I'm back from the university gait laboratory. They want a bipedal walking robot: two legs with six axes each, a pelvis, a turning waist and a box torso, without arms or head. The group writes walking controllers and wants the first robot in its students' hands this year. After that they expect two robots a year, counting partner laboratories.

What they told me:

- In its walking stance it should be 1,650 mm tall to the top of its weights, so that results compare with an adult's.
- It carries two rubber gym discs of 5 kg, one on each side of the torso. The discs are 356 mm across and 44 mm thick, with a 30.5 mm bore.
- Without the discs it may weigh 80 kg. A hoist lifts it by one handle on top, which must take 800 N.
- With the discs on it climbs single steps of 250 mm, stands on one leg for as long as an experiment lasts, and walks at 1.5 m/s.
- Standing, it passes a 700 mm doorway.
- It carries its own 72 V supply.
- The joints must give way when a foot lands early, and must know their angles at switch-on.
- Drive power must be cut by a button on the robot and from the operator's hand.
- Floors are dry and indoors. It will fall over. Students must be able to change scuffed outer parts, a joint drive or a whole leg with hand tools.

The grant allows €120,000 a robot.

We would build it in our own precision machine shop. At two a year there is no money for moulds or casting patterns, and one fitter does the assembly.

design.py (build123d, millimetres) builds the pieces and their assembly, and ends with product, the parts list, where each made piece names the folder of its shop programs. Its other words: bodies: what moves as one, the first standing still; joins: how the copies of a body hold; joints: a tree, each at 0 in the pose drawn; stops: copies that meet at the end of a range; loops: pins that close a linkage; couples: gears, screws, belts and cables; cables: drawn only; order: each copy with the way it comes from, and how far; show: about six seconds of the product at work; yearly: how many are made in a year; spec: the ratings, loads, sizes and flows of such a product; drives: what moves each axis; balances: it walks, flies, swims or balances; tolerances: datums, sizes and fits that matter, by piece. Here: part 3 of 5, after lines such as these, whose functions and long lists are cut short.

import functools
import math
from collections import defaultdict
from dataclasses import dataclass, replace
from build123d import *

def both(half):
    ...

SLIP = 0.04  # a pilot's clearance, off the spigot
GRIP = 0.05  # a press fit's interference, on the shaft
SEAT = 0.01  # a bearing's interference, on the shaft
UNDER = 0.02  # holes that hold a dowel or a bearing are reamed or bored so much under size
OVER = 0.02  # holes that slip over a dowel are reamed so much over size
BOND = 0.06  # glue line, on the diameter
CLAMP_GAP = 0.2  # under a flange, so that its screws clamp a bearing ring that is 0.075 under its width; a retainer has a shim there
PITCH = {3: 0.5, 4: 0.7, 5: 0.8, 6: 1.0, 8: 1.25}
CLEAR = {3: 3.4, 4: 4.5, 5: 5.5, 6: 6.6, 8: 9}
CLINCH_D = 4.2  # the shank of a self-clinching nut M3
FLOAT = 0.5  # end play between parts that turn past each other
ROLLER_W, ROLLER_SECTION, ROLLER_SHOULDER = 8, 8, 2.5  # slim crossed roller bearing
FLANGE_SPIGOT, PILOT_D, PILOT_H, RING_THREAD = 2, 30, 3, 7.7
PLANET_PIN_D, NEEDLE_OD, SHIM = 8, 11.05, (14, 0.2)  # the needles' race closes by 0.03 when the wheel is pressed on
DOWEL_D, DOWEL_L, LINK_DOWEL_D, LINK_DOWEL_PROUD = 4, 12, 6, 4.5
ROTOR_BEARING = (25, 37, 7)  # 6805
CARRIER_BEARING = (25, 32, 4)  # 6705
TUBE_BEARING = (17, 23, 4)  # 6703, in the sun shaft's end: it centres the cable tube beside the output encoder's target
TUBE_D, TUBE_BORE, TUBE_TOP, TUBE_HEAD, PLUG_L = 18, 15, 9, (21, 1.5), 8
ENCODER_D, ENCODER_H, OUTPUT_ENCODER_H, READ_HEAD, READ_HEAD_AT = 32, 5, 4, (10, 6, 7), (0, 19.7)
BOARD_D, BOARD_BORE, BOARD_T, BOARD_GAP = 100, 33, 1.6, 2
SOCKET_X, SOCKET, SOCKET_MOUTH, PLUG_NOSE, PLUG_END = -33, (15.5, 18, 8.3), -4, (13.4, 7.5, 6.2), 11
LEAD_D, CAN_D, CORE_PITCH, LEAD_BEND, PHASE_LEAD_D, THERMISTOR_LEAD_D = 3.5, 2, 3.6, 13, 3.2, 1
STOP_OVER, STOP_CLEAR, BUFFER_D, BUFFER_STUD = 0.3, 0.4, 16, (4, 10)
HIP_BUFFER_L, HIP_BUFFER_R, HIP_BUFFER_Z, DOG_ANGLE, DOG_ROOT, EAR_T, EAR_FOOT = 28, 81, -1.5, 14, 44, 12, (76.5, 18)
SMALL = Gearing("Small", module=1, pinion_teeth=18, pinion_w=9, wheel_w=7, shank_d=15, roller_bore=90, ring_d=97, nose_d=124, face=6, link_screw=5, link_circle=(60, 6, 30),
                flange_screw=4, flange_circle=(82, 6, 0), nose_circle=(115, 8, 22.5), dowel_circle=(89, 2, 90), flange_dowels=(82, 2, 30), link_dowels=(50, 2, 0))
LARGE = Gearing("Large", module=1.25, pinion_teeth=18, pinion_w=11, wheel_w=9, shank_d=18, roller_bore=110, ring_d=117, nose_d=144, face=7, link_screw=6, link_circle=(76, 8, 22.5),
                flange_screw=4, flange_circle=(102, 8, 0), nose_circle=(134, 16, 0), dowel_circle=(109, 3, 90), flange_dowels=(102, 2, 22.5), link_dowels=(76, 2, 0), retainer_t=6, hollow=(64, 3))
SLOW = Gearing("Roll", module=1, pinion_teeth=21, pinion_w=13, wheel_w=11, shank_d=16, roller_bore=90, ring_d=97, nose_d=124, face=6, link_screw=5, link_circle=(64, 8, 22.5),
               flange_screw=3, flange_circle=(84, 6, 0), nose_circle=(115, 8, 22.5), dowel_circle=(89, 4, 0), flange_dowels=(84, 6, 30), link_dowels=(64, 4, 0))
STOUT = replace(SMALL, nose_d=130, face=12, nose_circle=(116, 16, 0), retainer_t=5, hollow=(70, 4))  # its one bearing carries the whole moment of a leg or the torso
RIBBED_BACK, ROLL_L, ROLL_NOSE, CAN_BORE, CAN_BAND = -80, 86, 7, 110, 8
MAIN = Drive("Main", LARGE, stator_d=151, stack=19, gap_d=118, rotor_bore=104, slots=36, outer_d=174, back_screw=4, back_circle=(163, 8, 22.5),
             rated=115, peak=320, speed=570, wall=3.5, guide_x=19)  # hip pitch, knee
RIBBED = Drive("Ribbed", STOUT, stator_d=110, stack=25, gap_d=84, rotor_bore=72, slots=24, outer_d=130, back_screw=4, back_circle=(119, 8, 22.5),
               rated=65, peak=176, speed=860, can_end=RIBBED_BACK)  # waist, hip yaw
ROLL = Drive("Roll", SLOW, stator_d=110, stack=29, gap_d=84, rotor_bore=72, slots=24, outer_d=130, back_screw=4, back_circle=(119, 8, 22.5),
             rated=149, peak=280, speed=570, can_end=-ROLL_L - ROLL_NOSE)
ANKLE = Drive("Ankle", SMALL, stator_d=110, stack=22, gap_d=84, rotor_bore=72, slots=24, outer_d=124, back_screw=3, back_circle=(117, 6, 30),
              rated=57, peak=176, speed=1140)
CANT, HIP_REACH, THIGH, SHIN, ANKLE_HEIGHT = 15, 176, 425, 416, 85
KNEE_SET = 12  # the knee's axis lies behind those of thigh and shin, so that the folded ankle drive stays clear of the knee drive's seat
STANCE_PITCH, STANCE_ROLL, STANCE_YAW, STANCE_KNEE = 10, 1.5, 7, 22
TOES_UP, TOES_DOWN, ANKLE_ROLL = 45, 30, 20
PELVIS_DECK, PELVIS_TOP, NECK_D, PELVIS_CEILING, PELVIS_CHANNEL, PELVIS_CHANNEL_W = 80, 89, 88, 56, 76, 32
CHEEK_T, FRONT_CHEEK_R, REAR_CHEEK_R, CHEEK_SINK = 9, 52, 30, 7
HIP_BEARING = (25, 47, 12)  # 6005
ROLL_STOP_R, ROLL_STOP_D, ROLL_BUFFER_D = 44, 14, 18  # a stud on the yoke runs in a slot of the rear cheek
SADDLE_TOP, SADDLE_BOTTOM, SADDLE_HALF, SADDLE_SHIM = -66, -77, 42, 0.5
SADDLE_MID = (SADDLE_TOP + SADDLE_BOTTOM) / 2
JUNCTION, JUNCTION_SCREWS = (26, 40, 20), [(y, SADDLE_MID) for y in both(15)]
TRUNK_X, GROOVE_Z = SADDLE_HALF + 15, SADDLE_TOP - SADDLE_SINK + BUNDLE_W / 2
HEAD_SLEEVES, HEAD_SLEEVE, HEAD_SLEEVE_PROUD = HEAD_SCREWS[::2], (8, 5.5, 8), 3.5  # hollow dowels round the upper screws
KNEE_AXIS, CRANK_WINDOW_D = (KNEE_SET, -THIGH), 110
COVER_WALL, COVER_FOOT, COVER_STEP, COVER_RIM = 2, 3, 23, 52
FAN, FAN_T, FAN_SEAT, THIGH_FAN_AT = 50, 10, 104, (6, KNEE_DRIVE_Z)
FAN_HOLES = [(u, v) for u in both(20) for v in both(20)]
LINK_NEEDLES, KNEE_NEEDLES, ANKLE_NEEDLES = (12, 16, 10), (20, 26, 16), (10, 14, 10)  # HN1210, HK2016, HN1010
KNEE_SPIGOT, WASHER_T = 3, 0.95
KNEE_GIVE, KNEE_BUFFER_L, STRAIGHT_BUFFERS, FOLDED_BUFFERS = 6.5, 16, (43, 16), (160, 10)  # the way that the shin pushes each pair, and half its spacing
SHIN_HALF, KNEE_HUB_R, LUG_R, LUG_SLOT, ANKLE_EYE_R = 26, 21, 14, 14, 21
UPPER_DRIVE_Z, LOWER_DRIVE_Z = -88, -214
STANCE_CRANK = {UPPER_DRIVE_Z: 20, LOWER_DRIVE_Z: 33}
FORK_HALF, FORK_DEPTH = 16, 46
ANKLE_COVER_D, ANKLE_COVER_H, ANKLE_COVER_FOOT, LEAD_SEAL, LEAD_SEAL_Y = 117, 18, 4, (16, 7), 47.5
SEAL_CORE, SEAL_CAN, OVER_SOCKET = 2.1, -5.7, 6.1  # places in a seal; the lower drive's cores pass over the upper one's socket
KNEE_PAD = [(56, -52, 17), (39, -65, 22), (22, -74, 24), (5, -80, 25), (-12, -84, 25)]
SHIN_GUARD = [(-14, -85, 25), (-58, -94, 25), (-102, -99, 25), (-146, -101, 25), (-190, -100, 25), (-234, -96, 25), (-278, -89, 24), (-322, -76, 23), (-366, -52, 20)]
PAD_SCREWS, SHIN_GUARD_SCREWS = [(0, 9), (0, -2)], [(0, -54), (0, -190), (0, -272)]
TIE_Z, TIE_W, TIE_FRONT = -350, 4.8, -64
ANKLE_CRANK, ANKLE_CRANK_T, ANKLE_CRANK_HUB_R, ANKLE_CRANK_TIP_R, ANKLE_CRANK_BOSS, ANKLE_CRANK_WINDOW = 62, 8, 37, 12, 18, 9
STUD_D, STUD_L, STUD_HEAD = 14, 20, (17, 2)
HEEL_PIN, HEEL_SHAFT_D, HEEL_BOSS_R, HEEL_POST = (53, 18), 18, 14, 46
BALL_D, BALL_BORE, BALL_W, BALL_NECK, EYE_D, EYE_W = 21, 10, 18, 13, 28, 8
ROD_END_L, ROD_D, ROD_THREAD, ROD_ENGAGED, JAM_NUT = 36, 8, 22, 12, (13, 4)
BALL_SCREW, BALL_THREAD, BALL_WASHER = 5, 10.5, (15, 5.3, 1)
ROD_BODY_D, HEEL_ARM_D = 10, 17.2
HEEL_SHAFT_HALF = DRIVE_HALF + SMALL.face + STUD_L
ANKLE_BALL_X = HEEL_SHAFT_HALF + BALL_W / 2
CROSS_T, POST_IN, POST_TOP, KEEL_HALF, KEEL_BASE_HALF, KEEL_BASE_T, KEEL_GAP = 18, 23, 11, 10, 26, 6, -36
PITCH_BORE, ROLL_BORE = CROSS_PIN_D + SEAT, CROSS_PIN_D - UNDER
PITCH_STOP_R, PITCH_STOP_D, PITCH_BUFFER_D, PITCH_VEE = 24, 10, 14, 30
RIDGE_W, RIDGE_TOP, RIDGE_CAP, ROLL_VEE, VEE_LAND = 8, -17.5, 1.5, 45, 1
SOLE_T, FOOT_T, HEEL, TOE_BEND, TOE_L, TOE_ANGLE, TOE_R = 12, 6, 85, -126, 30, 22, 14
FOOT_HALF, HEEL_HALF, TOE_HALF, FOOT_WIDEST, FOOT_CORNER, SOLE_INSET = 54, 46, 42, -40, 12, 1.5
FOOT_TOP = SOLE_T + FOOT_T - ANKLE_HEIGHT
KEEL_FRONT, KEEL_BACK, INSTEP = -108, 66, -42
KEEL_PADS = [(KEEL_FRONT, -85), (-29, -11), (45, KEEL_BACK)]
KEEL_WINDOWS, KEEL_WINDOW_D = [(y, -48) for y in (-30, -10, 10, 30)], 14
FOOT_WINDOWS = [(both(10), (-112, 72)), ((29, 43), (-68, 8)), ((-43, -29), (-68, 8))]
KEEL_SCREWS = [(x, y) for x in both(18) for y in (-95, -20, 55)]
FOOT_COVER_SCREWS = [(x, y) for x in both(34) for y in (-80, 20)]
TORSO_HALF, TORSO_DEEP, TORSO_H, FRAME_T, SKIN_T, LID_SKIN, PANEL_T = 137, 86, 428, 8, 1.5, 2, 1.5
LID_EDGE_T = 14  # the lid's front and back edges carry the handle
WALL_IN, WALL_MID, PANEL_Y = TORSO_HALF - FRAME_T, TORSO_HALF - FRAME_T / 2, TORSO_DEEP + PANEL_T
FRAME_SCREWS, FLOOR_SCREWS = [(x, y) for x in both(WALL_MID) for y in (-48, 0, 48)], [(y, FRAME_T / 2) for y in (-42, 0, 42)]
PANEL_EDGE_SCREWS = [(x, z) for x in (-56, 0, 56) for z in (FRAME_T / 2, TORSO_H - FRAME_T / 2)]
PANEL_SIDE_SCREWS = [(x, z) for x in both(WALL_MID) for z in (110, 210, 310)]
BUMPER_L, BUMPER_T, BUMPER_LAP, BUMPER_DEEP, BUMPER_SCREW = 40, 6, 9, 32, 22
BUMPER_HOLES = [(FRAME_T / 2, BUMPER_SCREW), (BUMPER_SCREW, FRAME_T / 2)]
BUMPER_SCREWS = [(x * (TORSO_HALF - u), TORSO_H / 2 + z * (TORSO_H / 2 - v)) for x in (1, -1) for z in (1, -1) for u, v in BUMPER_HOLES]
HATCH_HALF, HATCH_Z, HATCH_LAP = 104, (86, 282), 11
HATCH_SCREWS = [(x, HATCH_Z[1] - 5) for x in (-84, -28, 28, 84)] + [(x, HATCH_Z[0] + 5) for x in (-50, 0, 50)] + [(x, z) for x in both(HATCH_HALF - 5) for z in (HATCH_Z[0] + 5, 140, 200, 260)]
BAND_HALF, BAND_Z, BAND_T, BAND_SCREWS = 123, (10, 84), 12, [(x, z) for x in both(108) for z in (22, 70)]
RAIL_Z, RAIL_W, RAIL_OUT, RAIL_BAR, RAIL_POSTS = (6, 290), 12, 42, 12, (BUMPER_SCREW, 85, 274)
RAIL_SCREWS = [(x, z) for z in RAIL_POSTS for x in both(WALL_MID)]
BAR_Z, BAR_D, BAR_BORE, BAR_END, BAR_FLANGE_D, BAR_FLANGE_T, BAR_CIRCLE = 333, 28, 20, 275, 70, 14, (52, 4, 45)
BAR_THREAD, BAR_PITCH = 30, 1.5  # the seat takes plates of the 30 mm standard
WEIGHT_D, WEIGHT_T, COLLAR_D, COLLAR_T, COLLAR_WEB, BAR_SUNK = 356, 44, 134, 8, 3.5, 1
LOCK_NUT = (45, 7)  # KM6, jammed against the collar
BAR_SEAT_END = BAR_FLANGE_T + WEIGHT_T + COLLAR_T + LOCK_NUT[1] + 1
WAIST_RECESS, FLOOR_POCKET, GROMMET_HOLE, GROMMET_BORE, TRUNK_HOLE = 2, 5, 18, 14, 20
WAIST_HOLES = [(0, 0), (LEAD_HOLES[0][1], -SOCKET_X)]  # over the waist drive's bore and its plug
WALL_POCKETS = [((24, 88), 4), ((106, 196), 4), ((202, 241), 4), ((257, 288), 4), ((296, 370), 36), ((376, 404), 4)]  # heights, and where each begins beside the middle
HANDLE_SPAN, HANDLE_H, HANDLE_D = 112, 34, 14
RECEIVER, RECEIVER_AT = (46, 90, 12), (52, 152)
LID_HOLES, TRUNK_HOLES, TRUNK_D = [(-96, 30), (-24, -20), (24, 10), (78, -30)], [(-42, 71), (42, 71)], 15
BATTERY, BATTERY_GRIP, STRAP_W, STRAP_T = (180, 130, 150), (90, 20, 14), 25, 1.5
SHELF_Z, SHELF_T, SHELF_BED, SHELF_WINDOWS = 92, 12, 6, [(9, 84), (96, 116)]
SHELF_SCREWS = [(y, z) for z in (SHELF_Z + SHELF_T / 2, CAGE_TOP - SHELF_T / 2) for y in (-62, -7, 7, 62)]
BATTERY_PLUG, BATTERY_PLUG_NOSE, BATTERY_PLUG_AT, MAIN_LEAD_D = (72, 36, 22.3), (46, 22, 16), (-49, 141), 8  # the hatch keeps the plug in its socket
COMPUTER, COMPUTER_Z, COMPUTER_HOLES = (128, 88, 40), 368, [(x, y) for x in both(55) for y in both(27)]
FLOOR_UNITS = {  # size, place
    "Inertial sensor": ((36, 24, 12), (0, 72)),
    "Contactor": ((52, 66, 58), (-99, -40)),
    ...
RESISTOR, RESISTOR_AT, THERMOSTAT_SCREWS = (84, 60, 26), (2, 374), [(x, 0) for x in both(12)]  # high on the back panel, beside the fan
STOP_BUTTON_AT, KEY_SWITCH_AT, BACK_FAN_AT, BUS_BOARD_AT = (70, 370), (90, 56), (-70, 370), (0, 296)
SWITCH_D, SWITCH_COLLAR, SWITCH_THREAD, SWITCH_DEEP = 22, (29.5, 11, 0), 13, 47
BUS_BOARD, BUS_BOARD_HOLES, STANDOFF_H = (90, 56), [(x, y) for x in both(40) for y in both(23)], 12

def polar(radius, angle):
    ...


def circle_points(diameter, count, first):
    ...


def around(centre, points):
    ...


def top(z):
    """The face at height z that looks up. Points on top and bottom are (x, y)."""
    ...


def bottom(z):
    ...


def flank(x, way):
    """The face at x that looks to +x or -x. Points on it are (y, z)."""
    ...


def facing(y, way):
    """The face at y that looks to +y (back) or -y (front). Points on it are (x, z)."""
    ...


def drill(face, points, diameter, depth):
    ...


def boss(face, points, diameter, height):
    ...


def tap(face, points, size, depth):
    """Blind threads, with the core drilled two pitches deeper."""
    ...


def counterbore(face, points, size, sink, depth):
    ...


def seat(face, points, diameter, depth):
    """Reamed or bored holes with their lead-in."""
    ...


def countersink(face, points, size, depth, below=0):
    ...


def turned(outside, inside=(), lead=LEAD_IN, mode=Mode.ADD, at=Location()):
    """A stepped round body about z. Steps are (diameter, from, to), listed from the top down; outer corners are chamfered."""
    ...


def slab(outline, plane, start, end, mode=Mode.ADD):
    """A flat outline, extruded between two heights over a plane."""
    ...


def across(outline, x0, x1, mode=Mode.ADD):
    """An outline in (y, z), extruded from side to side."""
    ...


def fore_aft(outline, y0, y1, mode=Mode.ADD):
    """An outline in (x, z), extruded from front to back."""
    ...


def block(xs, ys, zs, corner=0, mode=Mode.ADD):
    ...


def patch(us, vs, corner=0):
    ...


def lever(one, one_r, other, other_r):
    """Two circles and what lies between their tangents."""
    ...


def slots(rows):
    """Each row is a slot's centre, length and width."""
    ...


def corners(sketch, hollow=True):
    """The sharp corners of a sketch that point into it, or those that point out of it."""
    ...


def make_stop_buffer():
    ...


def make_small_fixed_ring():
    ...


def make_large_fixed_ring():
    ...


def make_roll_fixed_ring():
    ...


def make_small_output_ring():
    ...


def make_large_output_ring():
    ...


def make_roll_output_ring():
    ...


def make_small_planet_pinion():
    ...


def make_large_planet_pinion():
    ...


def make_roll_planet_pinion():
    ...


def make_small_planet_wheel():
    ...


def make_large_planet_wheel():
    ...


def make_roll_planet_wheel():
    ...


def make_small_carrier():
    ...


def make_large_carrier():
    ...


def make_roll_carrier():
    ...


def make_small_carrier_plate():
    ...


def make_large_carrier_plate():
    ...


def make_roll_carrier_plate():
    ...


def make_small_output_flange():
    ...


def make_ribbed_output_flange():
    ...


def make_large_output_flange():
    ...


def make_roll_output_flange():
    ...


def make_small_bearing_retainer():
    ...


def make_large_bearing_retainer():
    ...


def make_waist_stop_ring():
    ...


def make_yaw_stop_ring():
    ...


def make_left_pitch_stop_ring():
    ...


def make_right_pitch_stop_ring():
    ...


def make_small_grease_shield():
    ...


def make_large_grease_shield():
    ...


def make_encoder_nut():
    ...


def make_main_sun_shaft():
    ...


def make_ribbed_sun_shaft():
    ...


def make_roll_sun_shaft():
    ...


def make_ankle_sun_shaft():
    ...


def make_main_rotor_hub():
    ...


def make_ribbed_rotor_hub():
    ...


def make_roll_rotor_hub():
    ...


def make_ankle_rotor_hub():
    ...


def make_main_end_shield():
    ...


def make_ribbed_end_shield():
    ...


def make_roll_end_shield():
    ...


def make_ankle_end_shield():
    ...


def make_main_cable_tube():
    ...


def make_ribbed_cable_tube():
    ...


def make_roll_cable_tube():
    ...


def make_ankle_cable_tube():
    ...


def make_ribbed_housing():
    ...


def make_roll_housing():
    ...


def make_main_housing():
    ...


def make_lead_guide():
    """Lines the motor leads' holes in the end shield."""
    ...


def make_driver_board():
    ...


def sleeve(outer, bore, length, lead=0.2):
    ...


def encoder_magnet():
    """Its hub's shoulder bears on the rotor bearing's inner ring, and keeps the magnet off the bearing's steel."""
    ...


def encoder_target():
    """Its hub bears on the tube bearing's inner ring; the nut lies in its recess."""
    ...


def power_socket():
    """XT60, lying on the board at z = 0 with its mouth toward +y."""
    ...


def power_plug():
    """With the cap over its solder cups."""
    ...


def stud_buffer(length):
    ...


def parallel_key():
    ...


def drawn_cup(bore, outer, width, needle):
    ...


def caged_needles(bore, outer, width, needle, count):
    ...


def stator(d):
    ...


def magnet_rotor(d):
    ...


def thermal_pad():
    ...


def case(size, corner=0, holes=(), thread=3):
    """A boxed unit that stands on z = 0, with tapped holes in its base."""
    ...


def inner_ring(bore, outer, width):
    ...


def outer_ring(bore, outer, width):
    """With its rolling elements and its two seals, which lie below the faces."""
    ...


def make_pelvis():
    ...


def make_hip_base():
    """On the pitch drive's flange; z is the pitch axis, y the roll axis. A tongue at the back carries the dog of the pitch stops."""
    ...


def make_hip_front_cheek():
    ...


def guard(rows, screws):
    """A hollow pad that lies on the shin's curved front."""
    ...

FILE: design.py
def make_shin_guard():
    return guard(SHIN_GUARD, SHIN_GUARD_SCREWS)


def make_knee_pad():
    return guard(KNEE_PAD, PAD_SCREWS)

def make_ankle_cover():
    rim, back = ANKLE.shield_back, ANKLE.shield_back - ANKLE_COVER_H
    screws = circle_points(*ANKLE.back_circle)
    with BuildPart() as cover:
        boss(bottom(rim), [(0, 0)], ANKLE_COVER_D, ANKLE_COVER_H)
        fillet(cover.edges().sort_by(Axis.Z)[0], 3)
        boss(bottom(rim), [(0, 0)], ANKLE.outer_d, ANKLE_COVER_FOOT)
        drill(top(rim), [(0, 0)], BOARD_D + 7, ANKLE_COVER_H - COVER_WALL)
        for turn, depth in ((60, ANKLE_COVER_H - ANKLE_COVER_FOOT), (0, ANKLE_COVER_H)):  # notches for its own three screws, and for the shield's three
            with Locations((0, 0, back)), PolarLocations(ANKLE.outer_d / 2, 3, ANKLE.back_circle[2] + turn):
                Box(13.5, 7, 2 * depth, mode=Mode.SUBTRACT)
        drill(top(rim), screws[1::2], CLEAR[3], ANKLE_COVER_H)
        block([SOCKET_X + x for x in both(LEAD_SEAL[0] / 2)], both(ANKLE.outer_d), (back + COVER_WALL, rim), mode=Mode.SUBTRACT)  # for the leads' seals
    return cover.part


# ================================================================ ankle and foot
def make_ankle_crank():
    with BuildSketch() as outline:
        for centre in circle_points(*SMALL.link_circle):
            add(lever((0, 0), ANKLE_CRANK_HUB_R - 13, centre, ANKLE_CRANK_HUB_R - SMALL.link_circle[0] / 2))
        add(lever((0, 0), ANKLE_CRANK_HUB_R - 7, (ANKLE_CRANK, 0), ANKLE_CRANK_TIP_R))
        fillet(corners(outline), 4.2)
    with BuildPart() as crank:
        slab(outline.sketch, Plane.XY, 0, ANKLE_CRANK_T)
        boss(top(0), [(ANKLE_CRANK, 0)], 2 * ANKLE_CRANK_TIP_R - 1, ANKLE_CRANK_BOSS)
        seat(bottom(0), [(0, 0)], PILOT_D, ANKLE_CRANK_T)
        drill(bottom(0), [(ANKLE_CRANK_HUB_R, 0)], ANKLE_CRANK_WINDOW, ANKLE_CRANK_T)
        countersink(top(ANKLE_CRANK_T), circle_points(*SMALL.link_circle), SMALL.link_screw, ANKLE_CRANK_T)
        seat(bottom(0), circle_points(*SMALL.link_dowels), LINK_DOWEL_D + OVER, ANKLE_CRANK_T)
        drill(bottom(0), [(ANKLE_CRANK, 0)], STUD_HEAD[0] + 0.5, STUD_HEAD[1])
        seat(bottom(STUD_HEAD[1]), [(ANKLE_CRANK, 0)], STUD_D, ANKLE_CRANK_BOSS)
    return crank.part


def make_crank_stud():
    """Pressed into the crank from behind. Its journal carries the ball; the screw in its end only keeps the ball on."""
    end = STUD_L + BALL_W - CLAMP_GAP
    with BuildPart() as stud:
        turned([(BALL_BORE - SLIP, end, STUD_L), (STUD_D + GRIP, STUD_L, STUD_HEAD[1]), (STUD_HEAD[0], STUD_HEAD[1], 0)])
        tap(top(end), [(0, 0)], BALL_SCREW, BALL_THREAD)
    return stud.part


def ankle_rod(way, z):
    crank_ball, heel_ball = rod_balls(1, way, z)
    half = round((crank_ball.position - heel_ball.position).length / 2) - ROD_END_L + ROD_ENGAGED
    with BuildPart() as rod:
        turned([(ROD_D, half, half - ROD_THREAD), (ROD_BODY_D, half - ROD_THREAD, ROD_THREAD - half), (ROD_D, ROD_THREAD - half, -half)], lead=0.8)
    return rod.part


def make_long_rod():
    return ankle_rod(-1, UPPER_DRIVE_Z)


def make_short_rod():
    return ankle_rod(1, LOWER_DRIVE_Z)


def vee(touch, slope, half):
    """The section of one arm of the cross: a flat bar whose ends rise along two flanks through the points (+-u, v)."""
    (u, v), rise = touch, math.tan(math.radians(slope))
    tip = v + (half - VEE_LAND - u) * rise
    side = [(half, -CROSS_T / 2), (half, tip), (half - VEE_LAND, tip), (u - (v - CROSS_T / 2) / rise, CROSS_T / 2)]
    with BuildSketch() as outline:
        Polygon(*side, *[(-a, b) for a, b in side[::-1]], align=None)
        fillet(corners(outline), 4.2)
    return outline.sketch


def make_ankle_cross():
    pitch, roll = (TOES_UP + TOES_DOWN) / 2 + STOP_OVER, ANKLE_ROLL + STOP_OVER
    on_pin = Vector(polar(PITCH_STOP_R, 90 - pitch)) + Vector(polar(PITCH_BUFFER_D / 2, PITCH_VEE - 90))
    on_ridge = Vector(RIDGE_W / 2 + RIDGE_CAP, -RIDGE_TOP - RIDGE_CAP).rotate(Axis.Z, -roll)
    with BuildSketch() as outline:
        Rectangle(2 * (FORK_HALF - 1), CROSS_T)
        Rectangle(CROSS_T, 2 * (POST_IN - 1))
        fillet(corners(outline), 4.2)
    with BuildPart() as cross:
        slab(outline.sketch, Plane.XY, *both(CROSS_T / 2))
        across(vee((on_pin.X, on_pin.Y), PITCH_VEE, POST_IN - 1), *both(CROSS_T / 2))
        slab(vee((on_ridge.X, on_ridge.Y), ROLL_VEE, FORK_HALF - 1), Plane(facing(0, 1)(0, 0)), *both(CROSS_T / 2))
        for way in (1, -1):
            seat(flank(way * (FORK_HALF - 1), way), [(0, 0)], PITCH_BORE, POST_IN)
            seat(facing(way * (POST_IN - 1), way), [(0, 0)], ROLL_BORE, POST_IN)
    return cross.part


def make_foot_keel():
    post_out, (pin_y, pin_z) = POST_IN + ANKLE_NEEDLES[2], HEEL_PIN
    with BuildSketch() as outline:
        Polygon((KEEL_FRONT, FOOT_TOP), (KEEL_BACK, FOOT_TOP), (KEEL_BACK, FOOT_TOP + 12), (HEEL_POST, INSTEP - 6), (HEEL_POST, -POST_TOP - 6), (pin_y + HEEL_BOSS_R, -POST_TOP),
                (pin_y + HEEL_BOSS_R, pin_z), (pin_y - HEEL_BOSS_R, pin_z), (pin_y - HEEL_BOSS_R, POST_TOP), (POST_IN, POST_TOP), (POST_IN, KEEL_GAP), (-POST_IN, KEEL_GAP),
                (-POST_IN, POST_TOP), (-post_out, POST_TOP), (-post_out, -POST_TOP), (-post_out - 10, INSTEP - 4), (KEEL_FRONT, FOOT_TOP + 10), align=None)
        with Locations(HEEL_PIN):
            Circle(HEEL_BOSS_R)
        fillet(corners(outline), 5.5)
        fillet(outline.vertices().filter_by(lambda v: abs(v.Y - POST_TOP) < 0.01 and abs(v.X) < post_out + 0.01), 2.5)
    with BuildPart() as keel:
        across(outline.sketch, *both(KEEL_HALF))
        block(both(RIDGE_W / 2), both(POST_IN), (KEEL_GAP, -POST_TOP))
        across(patch(both(POST_IN), (RIDGE_TOP, POST_TOP), 5.5), *both(KEEL_HALF), Mode.SUBTRACT)
        for ys in KEEL_PADS:
            block(both(KEEL_BASE_HALF), ys, (FOOT_TOP, FOOT_TOP + KEEL_BASE_T))
        seat(facing(-post_out, -1), [(0, 0)], ANKLE_NEEDLES[1] - UNDER, 100)
        seat(flank(KEEL_HALF, 1), [HEEL_PIN], HEEL_SHAFT_D, 2 * KEEL_HALF)
        drill(flank(KEEL_HALF, 1), KEEL_WINDOWS, KEEL_WINDOW_D, 2 * KEEL_HALF)
        drill(bottom(FOOT_TOP), KEEL_SCREWS, 5, KEEL_BASE_T)  # M5
    return keel.part


def make_heel_shaft():
    """The balls sit on its own journals."""
    neck, end = HEEL_SHAFT_HALF - 4, HEEL_SHAFT_HALF + BALL_W - CLAMP_GAP
    arm = [(BALL_BORE - SLIP, end, HEEL_SHAFT_HALF), (STUD_D, HEEL_SHAFT_HALF, neck), (HEEL_ARM_D, neck, KEEL_HALF)]
    with BuildPart() as shaft:
        turned([*arm, (HEEL_SHAFT_D + GRIP, KEEL_HALF, -KEEL_HALF), *[(d, -b, -a) for d, a, b in arm[::-1]]])
        for face in (top(end), bottom(-end)):
            tap(face, [(0, 0)], BALL_SCREW, BALL_THREAD)
    return shaft.part


def toe_bend():
    """The frame of the turned-up toe: at the bend's centre, with -y along the toe."""
    return Pos(0, TOE_BEND, FOOT_TOP + TOE_R) * Rot(-TOE_ANGLE, 0, 0)


def foot_plan(inset=0, toe=0):
    """The flat part of the foot, and so much of the toe."""
    side = [(HEEL_HALF - inset, HEEL - inset), (FOOT_HALF - inset, FOOT_WIDEST), (FOOT_HALF - inset, TOE_BEND)] + [(TOE_HALF - inset, TOE_BEND - toe)] * bool(toe)
    with BuildSketch() as plan:
        Polygon(*side[::-1], *[(-x, y) for x, y in side], align=None)
        fillet(plan.vertices().group_by(Axis.Y)[-1], FOOT_CORNER)
    return plan.sketch


def toe_plan(inset=0):
    with BuildSketch() as plan:
        Polygon((inset - FOOT_HALF, 0), (inset - TOE_HALF, inset - TOE_L), (TOE_HALF - inset, inset - TOE_L), (FOOT_HALF - inset, 0), align=None)
        fillet(plan.vertices().group_by(Axis.Y)[0], FOOT_CORNER)
    return plan.sketch


def foot_layer(under, thickness, inset=0):
    """A sheet that lies so far under the foot plate's top, and is turned up at the toe."""
    upper, radius = FOOT_TOP - under, TOE_R + under
    slab(foot_plan(inset), Plane.XY, upper - thickness, upper)
    section = Plane.XZ.offset(-TOE_BEND) * patch(both(FOOT_HALF - inset), (upper - thickness, upper))
    revolve(section, Axis(toe_bend().position, (-1, 0, 0)), TOE_ANGLE)
    slab(toe_plan(inset), Plane(toe_bend()), -radius - thickness, -radius)


def make_foot_plate():
    with BuildPart() as plate:
        foot_layer(0, FOOT_T)
        for xs, ys in FOOT_WINDOWS:
            block(xs, ys, (FOOT_TOP - FOOT_T, FOOT_TOP), 5, Mode.SUBTRACT)
        countersink(bottom(FOOT_TOP - FOOT_T), KEEL_SCREWS, 5, FOOT_T)
        drill(top(FOOT_TOP), FOOT_COVER_SCREWS, 3, FOOT_T)  # M3
    return plate.part


def make_sole():
    with BuildPart() as sole:
        foot_layer(FOOT_T, SOLE_T, SOLE_INSET)
    return sole.part


def make_foot_cover():
    with BuildPart() as cover:
        for wall, mode in ((0, Mode.ADD), (COVER_WALL, Mode.SUBTRACT)):
            loft([Pos(0, 0, FOOT_TOP) * foot_plan(1 + wall, TOE_L + 8 - 9 * wall), Pos(0, 0, INSTEP - wall) * foot_plan(9 + wall, TOE_L - 14 - 5 * wall)], mode=mode)
        boss(top(FOOT_TOP), FOOT_COVER_SCREWS, 10, INSTEP - FOOT_TOP - 1)
        split(bisect_by=Plane(toe_bend()).offset(1 - TOE_R))
        block(both(KEEL_HALF + 1), (-52, HEEL_PIN[0] + HEEL_BOSS_R + 2), (FOOT_TOP, 0), 1, Mode.SUBTRACT)
        counterbore(top(INSTEP), FOOT_COVER_SCREWS, 3, INSTEP - FOOT_TOP - COVER_FOOT, INSTEP - FOOT_TOP)
    return cover.part


# ================================================================ torso
def feet(size):
    """The two screws of a boxed unit, on its long axis."""
    return [(u, 0) for u in both(size[0] / 2 - 7)] if size[0] > size[1] else [(0, v) for v in both(size[1] / 2 - 7)]


def edge_taps(belongs):
    """The panels' screws that go into one frame plate."""
    for way in (1, -1):
        points = PANEL_EDGE_SCREWS + PANEL_SIDE_SCREWS + BUMPER_SCREWS + RAIL_SCREWS[2:] * (way > 0)
        tap(facing(way * TORSO_DEEP, way), [p for p in points if belongs(*p)], 3, 9.5)


def make_torso_floor():
    with BuildPart() as floor:
        block(both(WALL_MID), both(TORSO_DEEP), (0, FRAME_T))
        for way in (1, -1):
            block((way * 70, way * (WALL_MID - 12.5)), both(72), (0, FLOOR_POCKET), 8.5, Mode.SUBTRACT)
            tap(flank(way * WALL_MID, way), FLOOR_SCREWS, 4, 9.5)
        drill(bottom(0), [(0, 0)], CAN_BORE - 4, FLOOR_POCKET)
        seat(bottom(0), [(0, 0)], RIBBED.outer_d + 0.2, WAIST_RECESS)
        drill(top(FRAME_T), circle_points(*RIBBED.back_circle), CLEAR[4], FRAME_T)
        drill(top(FRAME_T), WAIST_HOLES, GROMMET_HOLE, FRAME_T)
        drill(top(FRAME_T), TRUNK_HOLES, TRUNK_HOLE, FRAME_T)
        drill(top(FRAME_T), [p for size, place in FLOOR_UNITS.values() for p in around(place, feet(size))], CLEAR[3], FRAME_T)
        edge_taps(lambda x, z: z < FRAME_T)
    return floor.part


def make_torso_lid():
    under = TORSO_H - FRAME_T
    with BuildPart() as lid:
        block(both(TORSO_HALF), both(TORSO_DEEP), (under, TORSO_H))
        for way in (1, -1):
            block(both(WALL_IN - 1), (way * (TORSO_DEEP - 14), way * TORSO_DEEP), (TORSO_H - LID_EDGE_T, TORSO_H))  # reaches down between the walls
            block((way * 10, way * (WALL_IN - 3)), both(TORSO_DEEP - 14), (under, TORSO_H - LID_SKIN), 8.5, Mode.SUBTRACT)
        drill(top(TORSO_H), FRAME_SCREWS, CLEAR[4], FRAME_T)
        drill(top(TORSO_H), [(0, y) for y in both(HANDLE_SPAN / 2)], CLEAR[6], FRAME_T)
        drill(top(TORSO_H), LID_HOLES, 10, FRAME_T)
        edge_taps(lambda x, z: z > under)
    return lid.part


def make_torso_wall():
    """The one on the +x side; the other is the same, turned round."""
    outer = flank(TORSO_HALF, 1)
    with BuildPart() as wall:
        block((WALL_IN, TORSO_HALF), both(TORSO_DEEP), (0, TORSO_H - FRAME_T))
        block((WALL_IN, WALL_MID), both(TORSO_DEEP), (0, FRAME_T), mode=Mode.SUBTRACT)  # it stands on the floor with this rebate
        for heights, inner in WALL_POCKETS:
            for way in (1, -1):
                across(patch((way * inner, way * (TORSO_DEEP - 13)), heights, 8.5), WALL_IN, TORSO_HALF - SKIN_T, Mode.SUBTRACT)
        seat(outer, [(0, BAR_Z)], PILOT_D, FRAME_T)
        drill(outer, around((0, BAR_Z), circle_points(*BAR_CIRCLE)), 6, FRAME_T)  # M6
        drill(outer, SHELF_SCREWS + FLOOR_SCREWS, CLEAR[4], FRAME_T)
        drill(outer, [(-y, z) for y, z in around(RECEIVER_AT, feet(RECEIVER))], CLEAR[3], FRAME_T)
        drill(outer, [(-RECEIVER_AT[0], RECEIVER_AT[1])], 7, FRAME_T)  # the receiver's lead
        tap(top(TORSO_H - FRAME_T), [p for p in FRAME_SCREWS if p[0] > 0], 4, 9.5)
        for way in (1, -1):
            tap(facing(way * TORSO_DEEP, way), [p for p in PANEL_SIDE_SCREWS + BUMPER_SCREWS + RAIL_SCREWS[2:] if p[0] > WALL_IN], 3, 9.5)
    return wall.part


def make_battery_shelf():
    heights = (SHELF_Z, SHELF_Z + SHELF_T)
    with BuildPart() as shelf:
        block(both(WALL_IN), both(TORSO_DEEP - 14), heights)
        block(both(BATTERY[0] / 2 + 0.5), (-TORSO_DEEP, BATTERY[1] / 2), (SHELF_Z + SHELF_BED, heights[1]), 4.2, Mode.SUBTRACT)  # leaves two guides and a rear lip
        for way in (1, -1):
            for inner, outer in SHELF_WINDOWS:
                block((way * inner, way * outer), both(57), heights, 8.5, Mode.SUBTRACT)
            block(both(STRAP_W / 2 + 5), (way * BATTERY[1] / 2, way * TORSO_DEEP), heights, 4.2, Mode.SUBTRACT)  # for the strap
            tap(flank(way * WALL_IN, way), [p for p in SHELF_SCREWS if p[1] < heights[1]], 4, 9.5)
        block(both(STRAP_W / 2 + 5), both(TORSO_DEEP), (SHELF_Z + SHELF_BED, heights[1]), mode=Mode.SUBTRACT)
    return shelf.part


def make_front_panel():
    face = facing(-PANEL_Y, -1)
    with BuildPart() as panel:
        fore_aft(patch(both(TORSO_HALF), (0, TORSO_H), 2), -PANEL_Y, -TORSO_DEEP)
        fore_aft(patch(both(HATCH_HALF - HATCH_LAP), (HATCH_Z[0] + HATCH_LAP, HATCH_Z[1] - HATCH_LAP), 4), -PANEL_Y, 0, Mode.SUBTRACT)
        drill(face, PANEL_EDGE_SCREWS + PANEL_SIDE_SCREWS + BUMPER_SCREWS + around((0, COMPUTER_Z), COMPUTER_HOLES), CLEAR[3], PANEL_T)
        drill(face, HATCH_SCREWS + BAND_SCREWS, CLINCH_D, PANEL_T)
    return panel.part


def make_hatch():
    with BuildPart() as hatch:
        fore_aft(patch(both(HATCH_HALF), HATCH_Z, 6), -PANEL_Y - PANEL_T, -PANEL_Y)
        drill(facing(-PANEL_Y, 1), HATCH_SCREWS, CLEAR[3], PANEL_T)
    return hatch.part


def make_back_panel():
    face, (fan_x, fan_z) = facing(PANEL_Y, 1), BACK_FAN_AT
    vents = [(fan_x, fan_z + 7 * k, 44 - 3 * k * k, 4) for k in range(-2, 3)] + [(0, 50 + 8 * k, 90, 4) for k in range(4)]
    with BuildPart() as panel:
        fore_aft(patch(both(TORSO_HALF), (0, TORSO_H), 2), TORSO_DEEP, PANEL_Y)
        fore_aft(slots(vents), 0, PANEL_Y, Mode.SUBTRACT)
        drill(face, PANEL_EDGE_SCREWS + PANEL_SIDE_SCREWS + BUMPER_SCREWS + RAIL_SCREWS[2:] + around(BACK_FAN_AT, FAN_HOLES) + around(BUS_BOARD_AT, BUS_BOARD_HOLES), CLEAR[3], PANEL_T)
        drill(face, around(RESISTOR_AT, feet(RESISTOR)), CLEAR[3], PANEL_T)
        drill(face, [STOP_BUTTON_AT, KEY_SWITCH_AT], SWITCH_D + 0.5, PANEL_T)  # IEC 60947-5-1, 22 mm
    return panel.part


def make_chest_band():
    front = -PANEL_Y - BAND_T
    with BuildPart() as band:
        fore_aft(patch(both(BAND_HALF), BAND_Z, 8), front, -PANEL_Y)
        chamfer(band.edges().group_by(Axis.Y)[0], 4)
        fore_aft(patch(both(BAND_HALF - 24), (BAND_Z[0] + 6, BAND_Z[1] - 6), 4), front + 3, -PANEL_Y, Mode.SUBTRACT)
        counterbore(facing(front, -1), BAND_SCREWS, 3, BAND_T - 5, BAND_T)
    return band.part


def make_corner_bumper():
    """The torso's corner is the origin; the panel lies at z = 0 and reaches toward +x and +y."""
    with BuildPart() as bumper:
        block((-BUMPER_T, BUMPER_L), (-BUMPER_T, BUMPER_L), (-BUMPER_DEEP, BUMPER_T + 2))
        fillet(bumper.edges(), 4)
        block((0, BUMPER_L), (0, BUMPER_L), (-BUMPER_DEEP, 0), mode=Mode.SUBTRACT)
        block((BUMPER_LAP, 2 * BUMPER_L), (BUMPER_LAP, 2 * BUMPER_L), (0, BUMPER_L), 10, Mode.SUBTRACT)
        for through in (across, fore_aft):  # leaves a leg along each of the three edges
            through(patch((BUMPER_LAP, 2 * BUMPER_L), (-2 * BUMPER_L, -BUMPER_LAP), 10), -BUMPER_T, 0, Mode.SUBTRACT)
        counterbore(top(BUMPER_T + 2), BUMPER_HOLES, 3, BUMPER_T - 2, BUMPER_T + 2)
    return bumper.part


def make_back_rail():
    """Stands on the back panel at y = 0, and takes a fall."""
    with BuildSketch() as outline:
        add(patch((-20, RAIL_OUT), RAIL_Z, 16))
        add(patch((-20, 0), RAIL_Z), mode=Mode.SUBTRACT)
        for low, high in zip(RAIL_POSTS, RAIL_POSTS[1:]):
            add(patch((-20, RAIL_OUT - RAIL_BAR), (low + 7, high - 7), 8), mode=Mode.SUBTRACT)
    with BuildPart() as rail:
        across(outline.sketch, *both(RAIL_W / 2))
        counterbore(facing(RAIL_OUT, 1), [(0, z) for z in RAIL_POSTS], 3, RAIL_OUT - 4, RAIL_OUT)
    return rail.part


def make_stub_bar():
    """Its flange lies on the wall at z = 0. The seat's end is threaded M30 x 1.5 for the collar and its lock nut."""
    end = BAR_END - TORSO_HALF
    with BuildPart() as bar:
        turned([(BAR_D, end, BAR_SEAT_END), (BAR_THREAD, BAR_SEAT_END, BAR_FLANGE_T), (BAR_FLANGE_D, BAR_FLANGE_T, 0), (PILOT_D - SLIP, 0, -5)], [(BAR_BORE, end, -5)])
        countersink(top(BAR_FLANGE_T), circle_points(*BAR_CIRCLE), 6, BAR_FLANGE_T, BAR_SUNK)
    return bar.part


def make_collar():
    with BuildPart() as collar:
        turned([(COLLAR_D, COLLAR_T, 0)], lead=0.8)
        turned([(COLLAR_D - 12, COLLAR_T - COLLAR_WEB, 0)], [(BAR_THREAD + 16, COLLAR_T - COLLAR_WEB, 0)], 0, Mode.SUBTRACT)  # rim and hub bite the rubber
        drill(top(COLLAR_T), [(0, 0)], BAR_THREAD, COLLAR_T)  # M30 x 1.5
        drill(top(COLLAR_T), circle_points(100, 2, 60), 6.5, COLLAR_T)  # for a pin spanner
    return collar.part


def make_bus_board():
    with BuildPart() as board:
        block(both(BUS_BOARD[0] / 2), both(BUS_BOARD[1] / 2), (0, BOARD_T))
        drill(top(BOARD_T), BUS_BOARD_HOLES, 3.2, BOARD_T)
    return board.part


# ================================================================ other bought parts
def rod_end():
    """The ball's bore runs along y, the shank along -z."""
    with BuildPart() as body:
        boss(facing(-EYE_W / 2, 1), [(0, 0)], EYE_D, EYE_W)
        with Locations((0, 0, -15)):
            Cone(6, EYE_W / 2 - 0.2, 6)
        boss(top(-ROD_END_L), [(0, 0)], 12, ROD_END_L - 18)
        drill(bottom(-ROD_END_L), [(0, 0)], ROD_D, 16)
        Sphere(BALL_D / 2 + 0.03, rotation=(90, 0, 0), mode=Mode.SUBTRACT)
    return body.part


def rod_end_ball():
    with BuildPart() as ball:
        Sphere(BALL_D / 2)
        block(both(BALL_D), both(BALL_D), both(BALL_W / 2 - 1), mode=Mode.INTERSECT)
        Cylinder(BALL_NECK / 2, BALL_W)
        Cylinder(BALL_BORE / 2, BALL_W, mode=Mode.SUBTRACT)
    return ball.part


def hexagon(flats, height, bore):
    with BuildPart() as nut:
        with BuildSketch():
            RegularPolygon(flats / 2, 6, major_radius=False)
            Circle(bore / 2, mode=Mode.SUBTRACT)
        extrude(amount=height)
    return nut.part


def lock_nut():
    with BuildPart() as nut:
        turned([(LOCK_NUT[0], LOCK_NUT[1], 0)], [(BAR_THREAD, LOCK_NUT[1], 0)], lead=0.6)
        with PolarLocations(LOCK_NUT[0] / 2, 4):
            Box(4, 5, 2 * LOCK_NUT[1], mode=Mode.SUBTRACT)
    return nut.part


def battery():
    (width, out, height), front, middle = BATTERY_GRIP, -BATTERY[1] / 2, BATTERY[2] / 2
    heights = [middle + z for z in both(height / 2)]
    with BuildPart() as pack:
        block(both(width / 2), (front - out, 0), heights, 8)
        block(both(width / 2 - 6), (front - out + 4, 0), heights, 4, Mode.SUBTRACT)
        block(both(BATTERY[0] / 2), both(BATTERY[1] / 2), (0, BATTERY[2]), 6)
        add(Pos(0, 0, -SHELF_Z - SHELF_BED) * facing(front + BATTERY_PLUG_NOSE[2], -1)(*BATTERY_PLUG_AT) * case([v + 0.2 for v in BATTERY_PLUG_NOSE], 6), mode=Mode.SUBTRACT)
    return pack.part


def battery_plug():
    width, height, depth = BATTERY_PLUG_NOSE
    with BuildPart() as plug:
        add(case(BATTERY_PLUG, 2))
        block(both(width / 2), both(height / 2), (FLOAT - depth, 0), 6)
    return plug.part


def lead_seal(pairs):
    """Stands on the end shield at z = 0; so many pairs of cores run along y, and the bus beside them."""
    level = ANKLE.shield_back - ANKLE.socket
    with BuildPart() as seal:
        block(both(LEAD_SEAL[0] / 2), both(LEAD_SEAL[1] / 2), (0, ANKLE_COVER_H - COVER_WALL))
        if pairs:
            drill(facing(LEAD_SEAL[1] / 2, 1), [(x, level + k * OVER_SOCKET) for x in both(SEAL_CORE) for k in range(pairs)], LEAD_D + 0.1, LEAD_SEAL[1])
            drill(facing(LEAD_SEAL[1] / 2, 1), [(SEAL_CAN, level)], CAN_D + 0.1, LEAD_SEAL[1])
    return seal.part


def thermostat():
    with BuildPart() as switch:
        for screw_at in THERMOSTAT_SCREWS:
            slab(lever((0, 0), 10, screw_at, 4), Plane.XY, 0, 0.7)
        boss(top(0), [(0, 0)], 15, 11)
        for x in both(6):
            block((x - 0.4, x + 0.4), both(3.15), (11, 20))
        drill(top(0.7), THERMOSTAT_SCREWS, CLEAR[3], 0.7)
    return switch.part


def brake_resistor():
    with BuildPart() as resistor:
        add(case(RESISTOR, 3, feet(RESISTOR)))
        drill(top(RESISTOR[2]), THERMOSTAT_SCREWS, 3, 7.5)
    return resistor.part


def ridge_buffer():
    """The ridge's top lies at z = 0."""
    with BuildPart() as profile:
        fore_aft(patch(both(RIDGE_W / 2 + RIDGE_CAP), (-6, RIDGE_CAP)), *both(CROSS_T / 2 + 1))
        block(both(RIDGE_W / 2), both(CROSS_T), (-6, 0), mode=Mode.SUBTRACT)
    return profile.part


def fan():
    with BuildPart() as part:
        block(both(FAN / 2), both(FAN / 2), (0, FAN_T), 4)
        drill(top(FAN_T), [(0, 0)], FAN - 3, FAN_T)
        boss(top(0), [(0, 0)], FAN / 2, FAN_T - 1)
        with Locations((0, 0, FAN_T / 2)), PolarLocations(FAN * 0.36, 7):
            Box(FAN / 4, 9, 0.8, rotation=(40, 0, 0))
        drill(top(FAN_T), FAN_HOLES, 3, FAN_T)
    return part.part


def junction():
    """Grips the trunk's sleeve at either end, and turns its cores into the saddle. It lies on the saddle's side at z = 0."""
    level, out = GROOVE_Z - SADDLE_MID, TRUNK_X - SADDLE_HALF
    with BuildPart() as part:
        block(both(JUNCTION[1] / 2), (-5, JUNCTION[2] - 5), (0, JUNCTION[0]), 3)
        fillet(part.edges().group_by(Axis.Z)[-1], 1)
        counterbore(top(JUNCTION[0]), [(y, 0) for y, _ in JUNCTION_SCREWS], 3, JUNCTION[0] - 4, JUNCTION[0])
        drill(flank(JUNCTION[1] / 2, 1), [(level, out)], TRUNK_D + 0.4, JUNCTION[1])
        block(both(10.5), (level - 6, level + 6), (0, out), mode=Mode.SUBTRACT)
        block(both(8), (level, JUNCTION[2]), (out - 8, out + 8), mode=Mode.SUBTRACT)  # for the roll drive's cores
    return part.part


def band(us, vs, corner, thickness, width):
    """A strap or tie round a rectangle."""
    with BuildPart() as part:
        block((us[0] - thickness, us[1] + thickness), (vs[0] - thickness, vs[1] + thickness), both(width / 2), corner + thickness)
        block(us, vs, both(width / 2), corner, Mode.SUBTRACT)
    return part.part


def cable_tie():
    with BuildSketch() as loop:
        Polygon((-12, TIE_FRONT), (12, TIE_FRONT), (20, TIE_FRONT + 4), (SHIN_HALF, TIE_FRONT + 20), (SHIN_HALF, ANKLE_EYE_R), (-SHIN_HALF, ANKLE_EYE_R), (-SHIN_HALF, TIE_FRONT + 20), (-20, TIE_FRONT + 4), align=None)
        inside = loop.sketch
        offset(amount=1.3)
        add(inside, mode=Mode.SUBTRACT)
    with BuildPart() as tie:
        slab(loop.sketch, Plane.XY, *both(TIE_W / 2))
    return tie.part


def grommet(lip, hole, bore, wall):
    with BuildPart() as part:
        turned([(lip, wall + 2, wall), (hole, wall, 0), (lip, 0, -2)], [(bore, wall + 2, -2)] if bore else (), lead=0.6)
    return part.part


def bow_handle():
    with BuildPart() as handle:
        with BuildLine(Plane.YZ):
            FilletPolyline(*[(y * HANDLE_SPAN / 2, z * HANDLE_H) for y, z in ((-1, 0), (-1, 1), (1, 1), (1, 0))], radius=HANDLE_D)
        with BuildSketch(), Locations((0, -HANDLE_SPAN / 2)):
            Circle(HANDLE_D / 2)
        sweep()
        drill(bottom(0), [(0, y) for y in both(HANDLE_SPAN / 2)], 6, 15)
    return handle.part


def panel_switch(*head):
    with BuildPart() as switch:
        turned([*head, SWITCH_COLLAR, (SWITCH_D, 0, -SWITCH_THREAD), (SWITCH_D - 2, -SWITCH_THREAD, -SWITCH_DEEP)], lead=0.6)
    return switch.part


def clinch_nut():
    with BuildPart() as nut:
        turned([(6.3, 1.5, 0), (CLINCH_D, 0, -0.9)], [(3, 1.5, -0.9)], lead=0)
    return nut.part

# ================================================================ stance; side 1 is the robot's left, toward +x
def hanging_leg(side):
    """A leg's frames below a pelvis that stands at the origin. The ankle keeps the sole level."""
    bracket = Rot(0, side * (90 + CANT), 0) * Pos(0, 0, HIP_REACH) * Rot(0, 0, -side * STANCE_PITCH)
    yoke = bracket * Rot(0, -side * (90 + CANT + STANCE_ROLL), 0)
    thigh = yoke * Rot(0, 0, side * STANCE_YAW)
    shin = thigh * Pos(0, *KNEE_AXIS) * Rot(STANCE_KNEE, 0, 0) * Pos(0, -KNEE_SET, 0)
    plumb = (Rot(*shin.orientation).inverse() * Pos(0, 0, 1)).position
    pitch, roll = math.degrees(math.atan2(-plumb.Y, plumb.Z)), math.degrees(math.asin(plumb.X))
    cross = shin * Pos(0, 0, -SHIN) * Rot(pitch, 0, 0)
    return {"bracket": bracket, "yoke": yoke, "thigh": thigh, "shin": shin, "cross": cross, "foot": cross * Rot(0, roll, 0)}, pitch, roll


PELVIS = Pos(0, 0, ANKLE_HEIGHT - hanging_leg(1)[0]["foot"].position.Z)
TORSO = PELVIS * Pos(0, 0, PELVIS_TOP + STOUT.face - RIBBED_BACK - WAIST_RECESS)
LEGS = {side: {link: PELVIS * frame for link, frame in hanging_leg(side)[0].items()} for side in (1, -1)}
STANCE_ANKLE = hanging_leg(1)[1]


def rod_balls(side, way, z, drop=0, pitch=0):
    """The two ball centres of the rod on the +x or -x side of a shin; z of each points away from the shin."""
    leg, (ahead, below) = LEGS[side], polar(ANKLE_CRANK, STANCE_CRANK[z] + drop)
    foot = leg["cross"] * Rot(pitch, 0, 0) * leg["cross"].inverse() * leg["foot"]
    return leg["shin"] * flank(way * ANKLE_BALL_X, way)(-ahead, z - below), foot * flank(way * ANKLE_BALL_X, way)(*HEEL_PIN)


def crank_drop(side, way, z, pitch):
    """How far a crank turns down from the stance to pitch the foot by so much, toes down."""
    def rod_length(*pose):
        one, other = rod_balls(side, way, z, *pose)
        return (one.position - other.position).length

    low, high = -70, 60
    while high - low > 0.01:
        middle = (low + high) / 2
        low, high = (middle, high) if rod_length(middle, pitch) > rod_length() else (low, middle)
    return low


# ================================================================ parts list
PIECES, MAKERS, PLACES, BODIES = {}, {}, defaultdict(list), defaultdict(list)
JOINS, JOINTS, STOPS, COUPLES, LOOPS, DRIVES, CABLES = [], [], [], [], [], [], []
ALLOY, PLATE, SHEET, GEAR_STEEL, TOUGH_STEEL = "aluminium 7075-T6", "aluminium 6061-T6", "aluminium 5052-H32", "case-hardening steel 16MnCr5", "alloy steel 42CrMo4"
BRIGHT, BLACK, DARK, GREY, TEAL = "aluminium", "#1b1c1e plastic", "#17181a paint", "#98a09f paint", "#2cc4c6 paint"
LEAD, SUPPLY, STOP_CHAIN = "black rubber", ("red rubber", "black rubber"), ("yellow rubber", "yellow rubber")
HARD = {"material": "bearing steel 100Cr6", "finish": "steel"}
RUBBER, URETHANE = {"material": "rubber", "finish": "black rubber"}, {"material": "polyurethane rubber", "finish": "black rubber"}


def made(name, maker, material, finish):
    PIECES[name] = {"folder": name.lower().replace(" ", "_"), "material": material, "finish": finish}
    MAKERS[name] = maker


def bought(name, sold_as, maker, *sizes, **facts):
    PIECES[name] = {"bought": sold_as, **facts}
    MAKERS[name] = functools.partial(maker, *sizes)
    return name


def bought_bearing(name, sold_as, sizes, grams):
    bought(f"{name} inner ring", sold_as, inner_ring, *sizes, **HARD, grams=round(0.4 * grams))
    bought(f"{name} outer ring", sold_as, outer_ring, *sizes, **HARD, grams=round(0.6 * grams))


made("Small fixed ring", make_small_fixed_ring, TOUGH_STEEL, "steel")
made("Large fixed ring", make_large_fixed_ring, TOUGH_STEEL, "steel")
made("Roll fixed ring", make_roll_fixed_ring, TOUGH_STEEL, "steel")
made("Small output ring", make_small_output_ring, TOUGH_STEEL, "steel")
made("Large output ring", make_large_output_ring, TOUGH_STEEL, "steel")
made("Roll output ring", make_roll_output_ring, TOUGH_STEEL, "steel")
made("Small planet pinion", make_small_planet_pinion, GEAR_STEEL, "steel")
made("Large planet pinion", make_large_planet_pinion, GEAR_STEEL, "steel")
made("Roll planet pinion", make_roll_planet_pinion, GEAR_STEEL, "steel")
made("Small planet wheel", make_small_planet_wheel, GEAR_STEEL, "steel")
made("Large planet wheel", make_large_planet_wheel, GEAR_STEEL, "steel")
made("Roll planet wheel", make_roll_planet_wheel, GEAR_STEEL, "steel")
made("Small carrier", make_small_carrier, ALLOY, BRIGHT)
made("Large carrier", make_large_carrier, ALLOY, BRIGHT)
made("Roll carrier", make_roll_carrier, ALLOY, BRIGHT)
made("Small carrier plate", make_small_carrier_plate, ALLOY, BRIGHT)
made("Large carrier plate", make_large_carrier_plate, ALLOY, BRIGHT)
made("Roll carrier plate", make_roll_carrier_plate, ALLOY, BRIGHT)
made("Small output flange", make_small_output_flange, ALLOY, BRIGHT)
made("Ribbed output flange", make_ribbed_output_flange, ALLOY, BRIGHT)
made("Large output flange", make_large_output_flange, ALLOY, BRIGHT)
made("Roll output flange", make_roll_output_flange, ALLOY, BRIGHT)
made("Small bearing retainer", make_small_bearing_retainer, ALLOY, BRIGHT)
made("Waist stop ring", make_waist_stop_ring, ALLOY, BRIGHT)
made("Yaw stop ring", make_yaw_stop_ring, ALLOY, BRIGHT)
made("Left pitch stop ring", make_left_pitch_stop_ring, ALLOY, BRIGHT)
made("Right pitch stop ring", make_right_pitch_stop_ring, ALLOY, BRIGHT)
made("Large bearing retainer", make_large_bearing_retainer, ALLOY, BRIGHT)
made("Stop buffer", make_stop_buffer, "rubber", "black rubber")
made("Encoder nut", make_encoder_nut, ALLOY, BRIGHT)
made("Small grease shield", make_small_grease_shield, PLATE, BRIGHT)
made("Large grease shield", make_large_grease_shield, PLATE, BRIGHT)
made("Main sun shaft", make_main_sun_shaft, GEAR_STEEL, "steel")
made("Ribbed sun shaft", make_ribbed_sun_shaft, GEAR_STEEL, "steel")
made("Roll sun shaft", make_roll_sun_shaft, GEAR_STEEL, "steel")
made("Ankle sun shaft", make_ankle_sun_shaft, GEAR_STEEL, "steel")
made("Main rotor hub", make_main_rotor_hub, ALLOY, BRIGHT)
made("Ribbed rotor hub", make_ribbed_rotor_hub, ALLOY, BRIGHT)
made("Roll rotor hub", make_roll_rotor_hub, ALLOY, BRIGHT)
made("Ankle rotor hub", make_ankle_rotor_hub, ALLOY, BRIGHT)
made("Main end shield", make_main_end_shield, ALLOY, BRIGHT)
made("Ribbed end shield", make_ribbed_end_shield, ALLOY, BRIGHT)
made("Roll end shield", make_roll_end_shield, ALLOY, BRIGHT)
made("Ankle end shield", make_ankle_end_shield, ALLOY, BRIGHT)
made("Main cable tube", make_main_cable_tube, PLATE, BRIGHT)
made("Ribbed cable tube", make_ribbed_cable_tube, PLATE, BRIGHT)
made("Roll cable tube", make_roll_cable_tube, PLATE, BRIGHT)
made("Ankle cable tube", make_ankle_cable_tube, PLATE, BRIGHT)
made("Main housing", make_main_housing, ALLOY, BRIGHT)
made("Ribbed housing", make_ribbed_housing, ALLOY, BRIGHT)
made("Roll housing", make_roll_housing, ALLOY, BRIGHT)
made("Lead guide", make_lead_guide, "PA12", BLACK)
made("Driver board", make_driver_board, "FR4", "green plastic")
bought_bearing("Small output bearing", "slim crossed roller bearing 90 x 106 x 8, full complement, sealed", (SMALL.roller_bore, SMALL.roller_od, ROLLER_W), 135)
bought_bearing("Large output bearing", "slim crossed roller bearing 110 x 126 x 8, full complement, sealed", (LARGE.roller_bore, LARGE.roller_od, ROLLER_W), 165)
bought_bearing("Rotor bearing", "BEARING 6805", ROTOR_BEARING, 22)
bought_bearing("Hip bearing", "BEARING 6005", HIP_BEARING, 80)
bought_bearing("Carrier bearing", "thin section ball bearing 6705, 25 x 32 x 4", CARRIER_BEARING, 7)
bought_bearing("Tube bearing", "thin section ball bearing 6703, 17 x 23 x 4, sealed", TUBE_BEARING, 4)
for size in (SMALL, LARGE):
    bought(f"{size.name} bearing shim", f"laminated shim ring {size.retainer_bore:g} x {size.roller_od:g} x 0.3, peeled in steps of 0.025", sleeve, size.roller_od - 0.2, size.retainer_bore, CLAMP_GAP, 0,
           material="stainless steel 304", finish="steel", grams=1.4)
for size in (SMALL, LARGE, SLOW):
    length = size.pinion_w + size.wheel_w - 0.2
    bought(f"{size.name} planet needles", f"needle bearing, full set of 19 rollers DIN 5402 1.5 x {length:g}", sleeve, NEEDLE_OD - SEAT, PLANET_PIN_D + SLIP, length, 0, **HARD, grams=round(length / 4))
bought("Planet shim", "shim ring 8 x 14 x 0.2, steel, DIN 988", sleeve, SHIM[0], PLANET_PIN_D + 0.06, SHIM[1], 0, material="spring steel", finish="steel", grams=0.16)
bought("Parallel key", "parallel key DIN6885 A 3 x 3 x 8, steel C45", parallel_key, material="steel C45", finish="steel", grams=0.5)
bought("Dowel sleeve", "hardened hollow dowel 8 m6 x 5.5 x 8", sleeve, HEAD_SLEEVE[0] + SEAT, *HEAD_SLEEVE[1:], **HARD)
for name, sold_as, sizes, needle, count, grams in (("Link", "full complement drawn cup needle bearing HN1210", LINK_NEEDLES, 1.5, 27, 5.3), ("Knee", "drawn cup needle bearing HK2016", KNEE_NEEDLES, 2, 26, 19),
                                                   ("Ankle", "full complement drawn cup needle bearing HN1010", ANKLE_NEEDLES, 1.5, 23, 4.6)):
    bought(f"{name} bearing cup", sold_as, drawn_cup, *sizes, needle, **HARD, grams=round(0.55 * grams, 2))
    bought(f"{name} bearing needles", sold_as, caged_needles, *sizes, needle, count, **HARD, grams=round(0.45 * grams, 2))
bought("Knee thrust washer", "PTFE-lined thrust washer 20 x 36 x 1", sleeve, 36, 20.2, WASHER_T, 0, material="phosphor bronze", finish="bronze", grams=5)
bought("Ankle thrust washer", "PTFE-lined thrust washer 10 x 18 x 1", sleeve, 18, 10.2, WASHER_T, 0, material="phosphor bronze", finish="bronze", grams=1.5)
bought("Thermal pad", "thermal gap pad 2 mm, 6 W/mK, cut to shape", thermal_pad, material="silicone", finish="grey rubber", grams=9)
# The cores are threaded bare, and then soldered to their plug.
XT60 = "keyed connector XT60, board socket XT60PW-M and plug XT60H-F, 500 V, 30 A lasting, 60 A for a minute"
bought("Drive socket", XT60, power_socket, material="PA6", finish="yellow plastic", grams=4)
bought("Drive plug", XT60, power_plug, material="PA6", finish="yellow plastic", grams=4)
bought("Encoder ring", "encoder ring magnet 32 x 26 x 5, sintered N42SH, diametric, on a press-on steel hub ground to 24.99", encoder_magnet, material="steel ring with sintered neodymium", finish="nickel", grams=12)
OUTPUT_ENCODER = "absolute inductive ring encoder, 16 bit, SPI, 3.3 V"
bought("Output encoder ring", f"target ring 32 x 17 x 5 of an {OUTPUT_ENCODER}", encoder_target, material=PLATE, finish="black plastic", grams=5)
bought("Read head", f"read head of an {OUTPUT_ENCODER}", case, READ_HEAD, 0.5, material="PA6", finish="black plastic", grams=1)
bought("Tube plug", "rubber plug 15 x 8", sleeve, TUBE_BORE + GRIP, 0, PLUG_L, 0.6, **RUBBER, grams=2)
for name, length in (("Hip buffer", HIP_BUFFER_L), ("Knee buffer", KNEE_BUFFER_L)):
    bought(name, f"polyurethane buffer {BUFFER_D} x {length}, 95 Shore A, with stud M4 x 10", stud_buffer, length, **URETHANE, grams=3 + length // 4,
           threads=[{"male": True, "d": BUFFER_STUD[0], "pitch": PITCH[BUFFER_STUD[0]], "from": [0, 0, 0], "to": [0, 0, -BUFFER_STUD[1]]}])
bought("Roll buffer", "polyurethane tube 14 x 18, 95 Shore A, cut to 9", sleeve, ROLL_BUFFER_D, ROLL_STOP_D + BOND, CHEEK_T, 0, **URETHANE, grams=1)
bought("Fork buffer", "polyurethane tube 10 x 14, 95 Shore A, cut to 31", sleeve, PITCH_BUFFER_D, PITCH_STOP_D + BOND, 2 * FORK_HALF - 1, 0, **URETHANE, grams=3)
bought("Ridge buffer", "polyurethane U-profile for an 8 mm edge, 95 Shore A, cut to 20", ridge_buffer, **URETHANE, grams=1)
for size, torque, stator_grams, rotor_grams in ((MAIN, "6.8 N m, peak 19 N m", 1150, 380), (RIBBED, "3.9 N m, peak 12 N m", 860, 260),
                                                (ROLL, "4.55 N m, peak 13.9 N m", 980, 300), (ANKLE, "3.4 N m, peak 10.5 N m", 770, 230)):
    motor = f"frameless torque motor {size.stator_d} x {size.stack}, bore {size.rotor_bore}, 72 V, {torque}, with thermistor"
    bought(f"{size.name} stator", motor, stator, size, material="laminated silicon steel and copper", finish="copper", grams=stator_grams)
    bought(f"{size.name} rotor", motor, magnet_rotor, size, material="steel ring with neodymium magnets", finish="nickel", grams=rotor_grams)

made("Pelvis", make_pelvis, ALLOY, BRIGHT)
made("Hip base", make_hip_base, ALLOY, BRIGHT)
made("Hip front cheek", make_hip_front_cheek, ALLOY, BRIGHT)
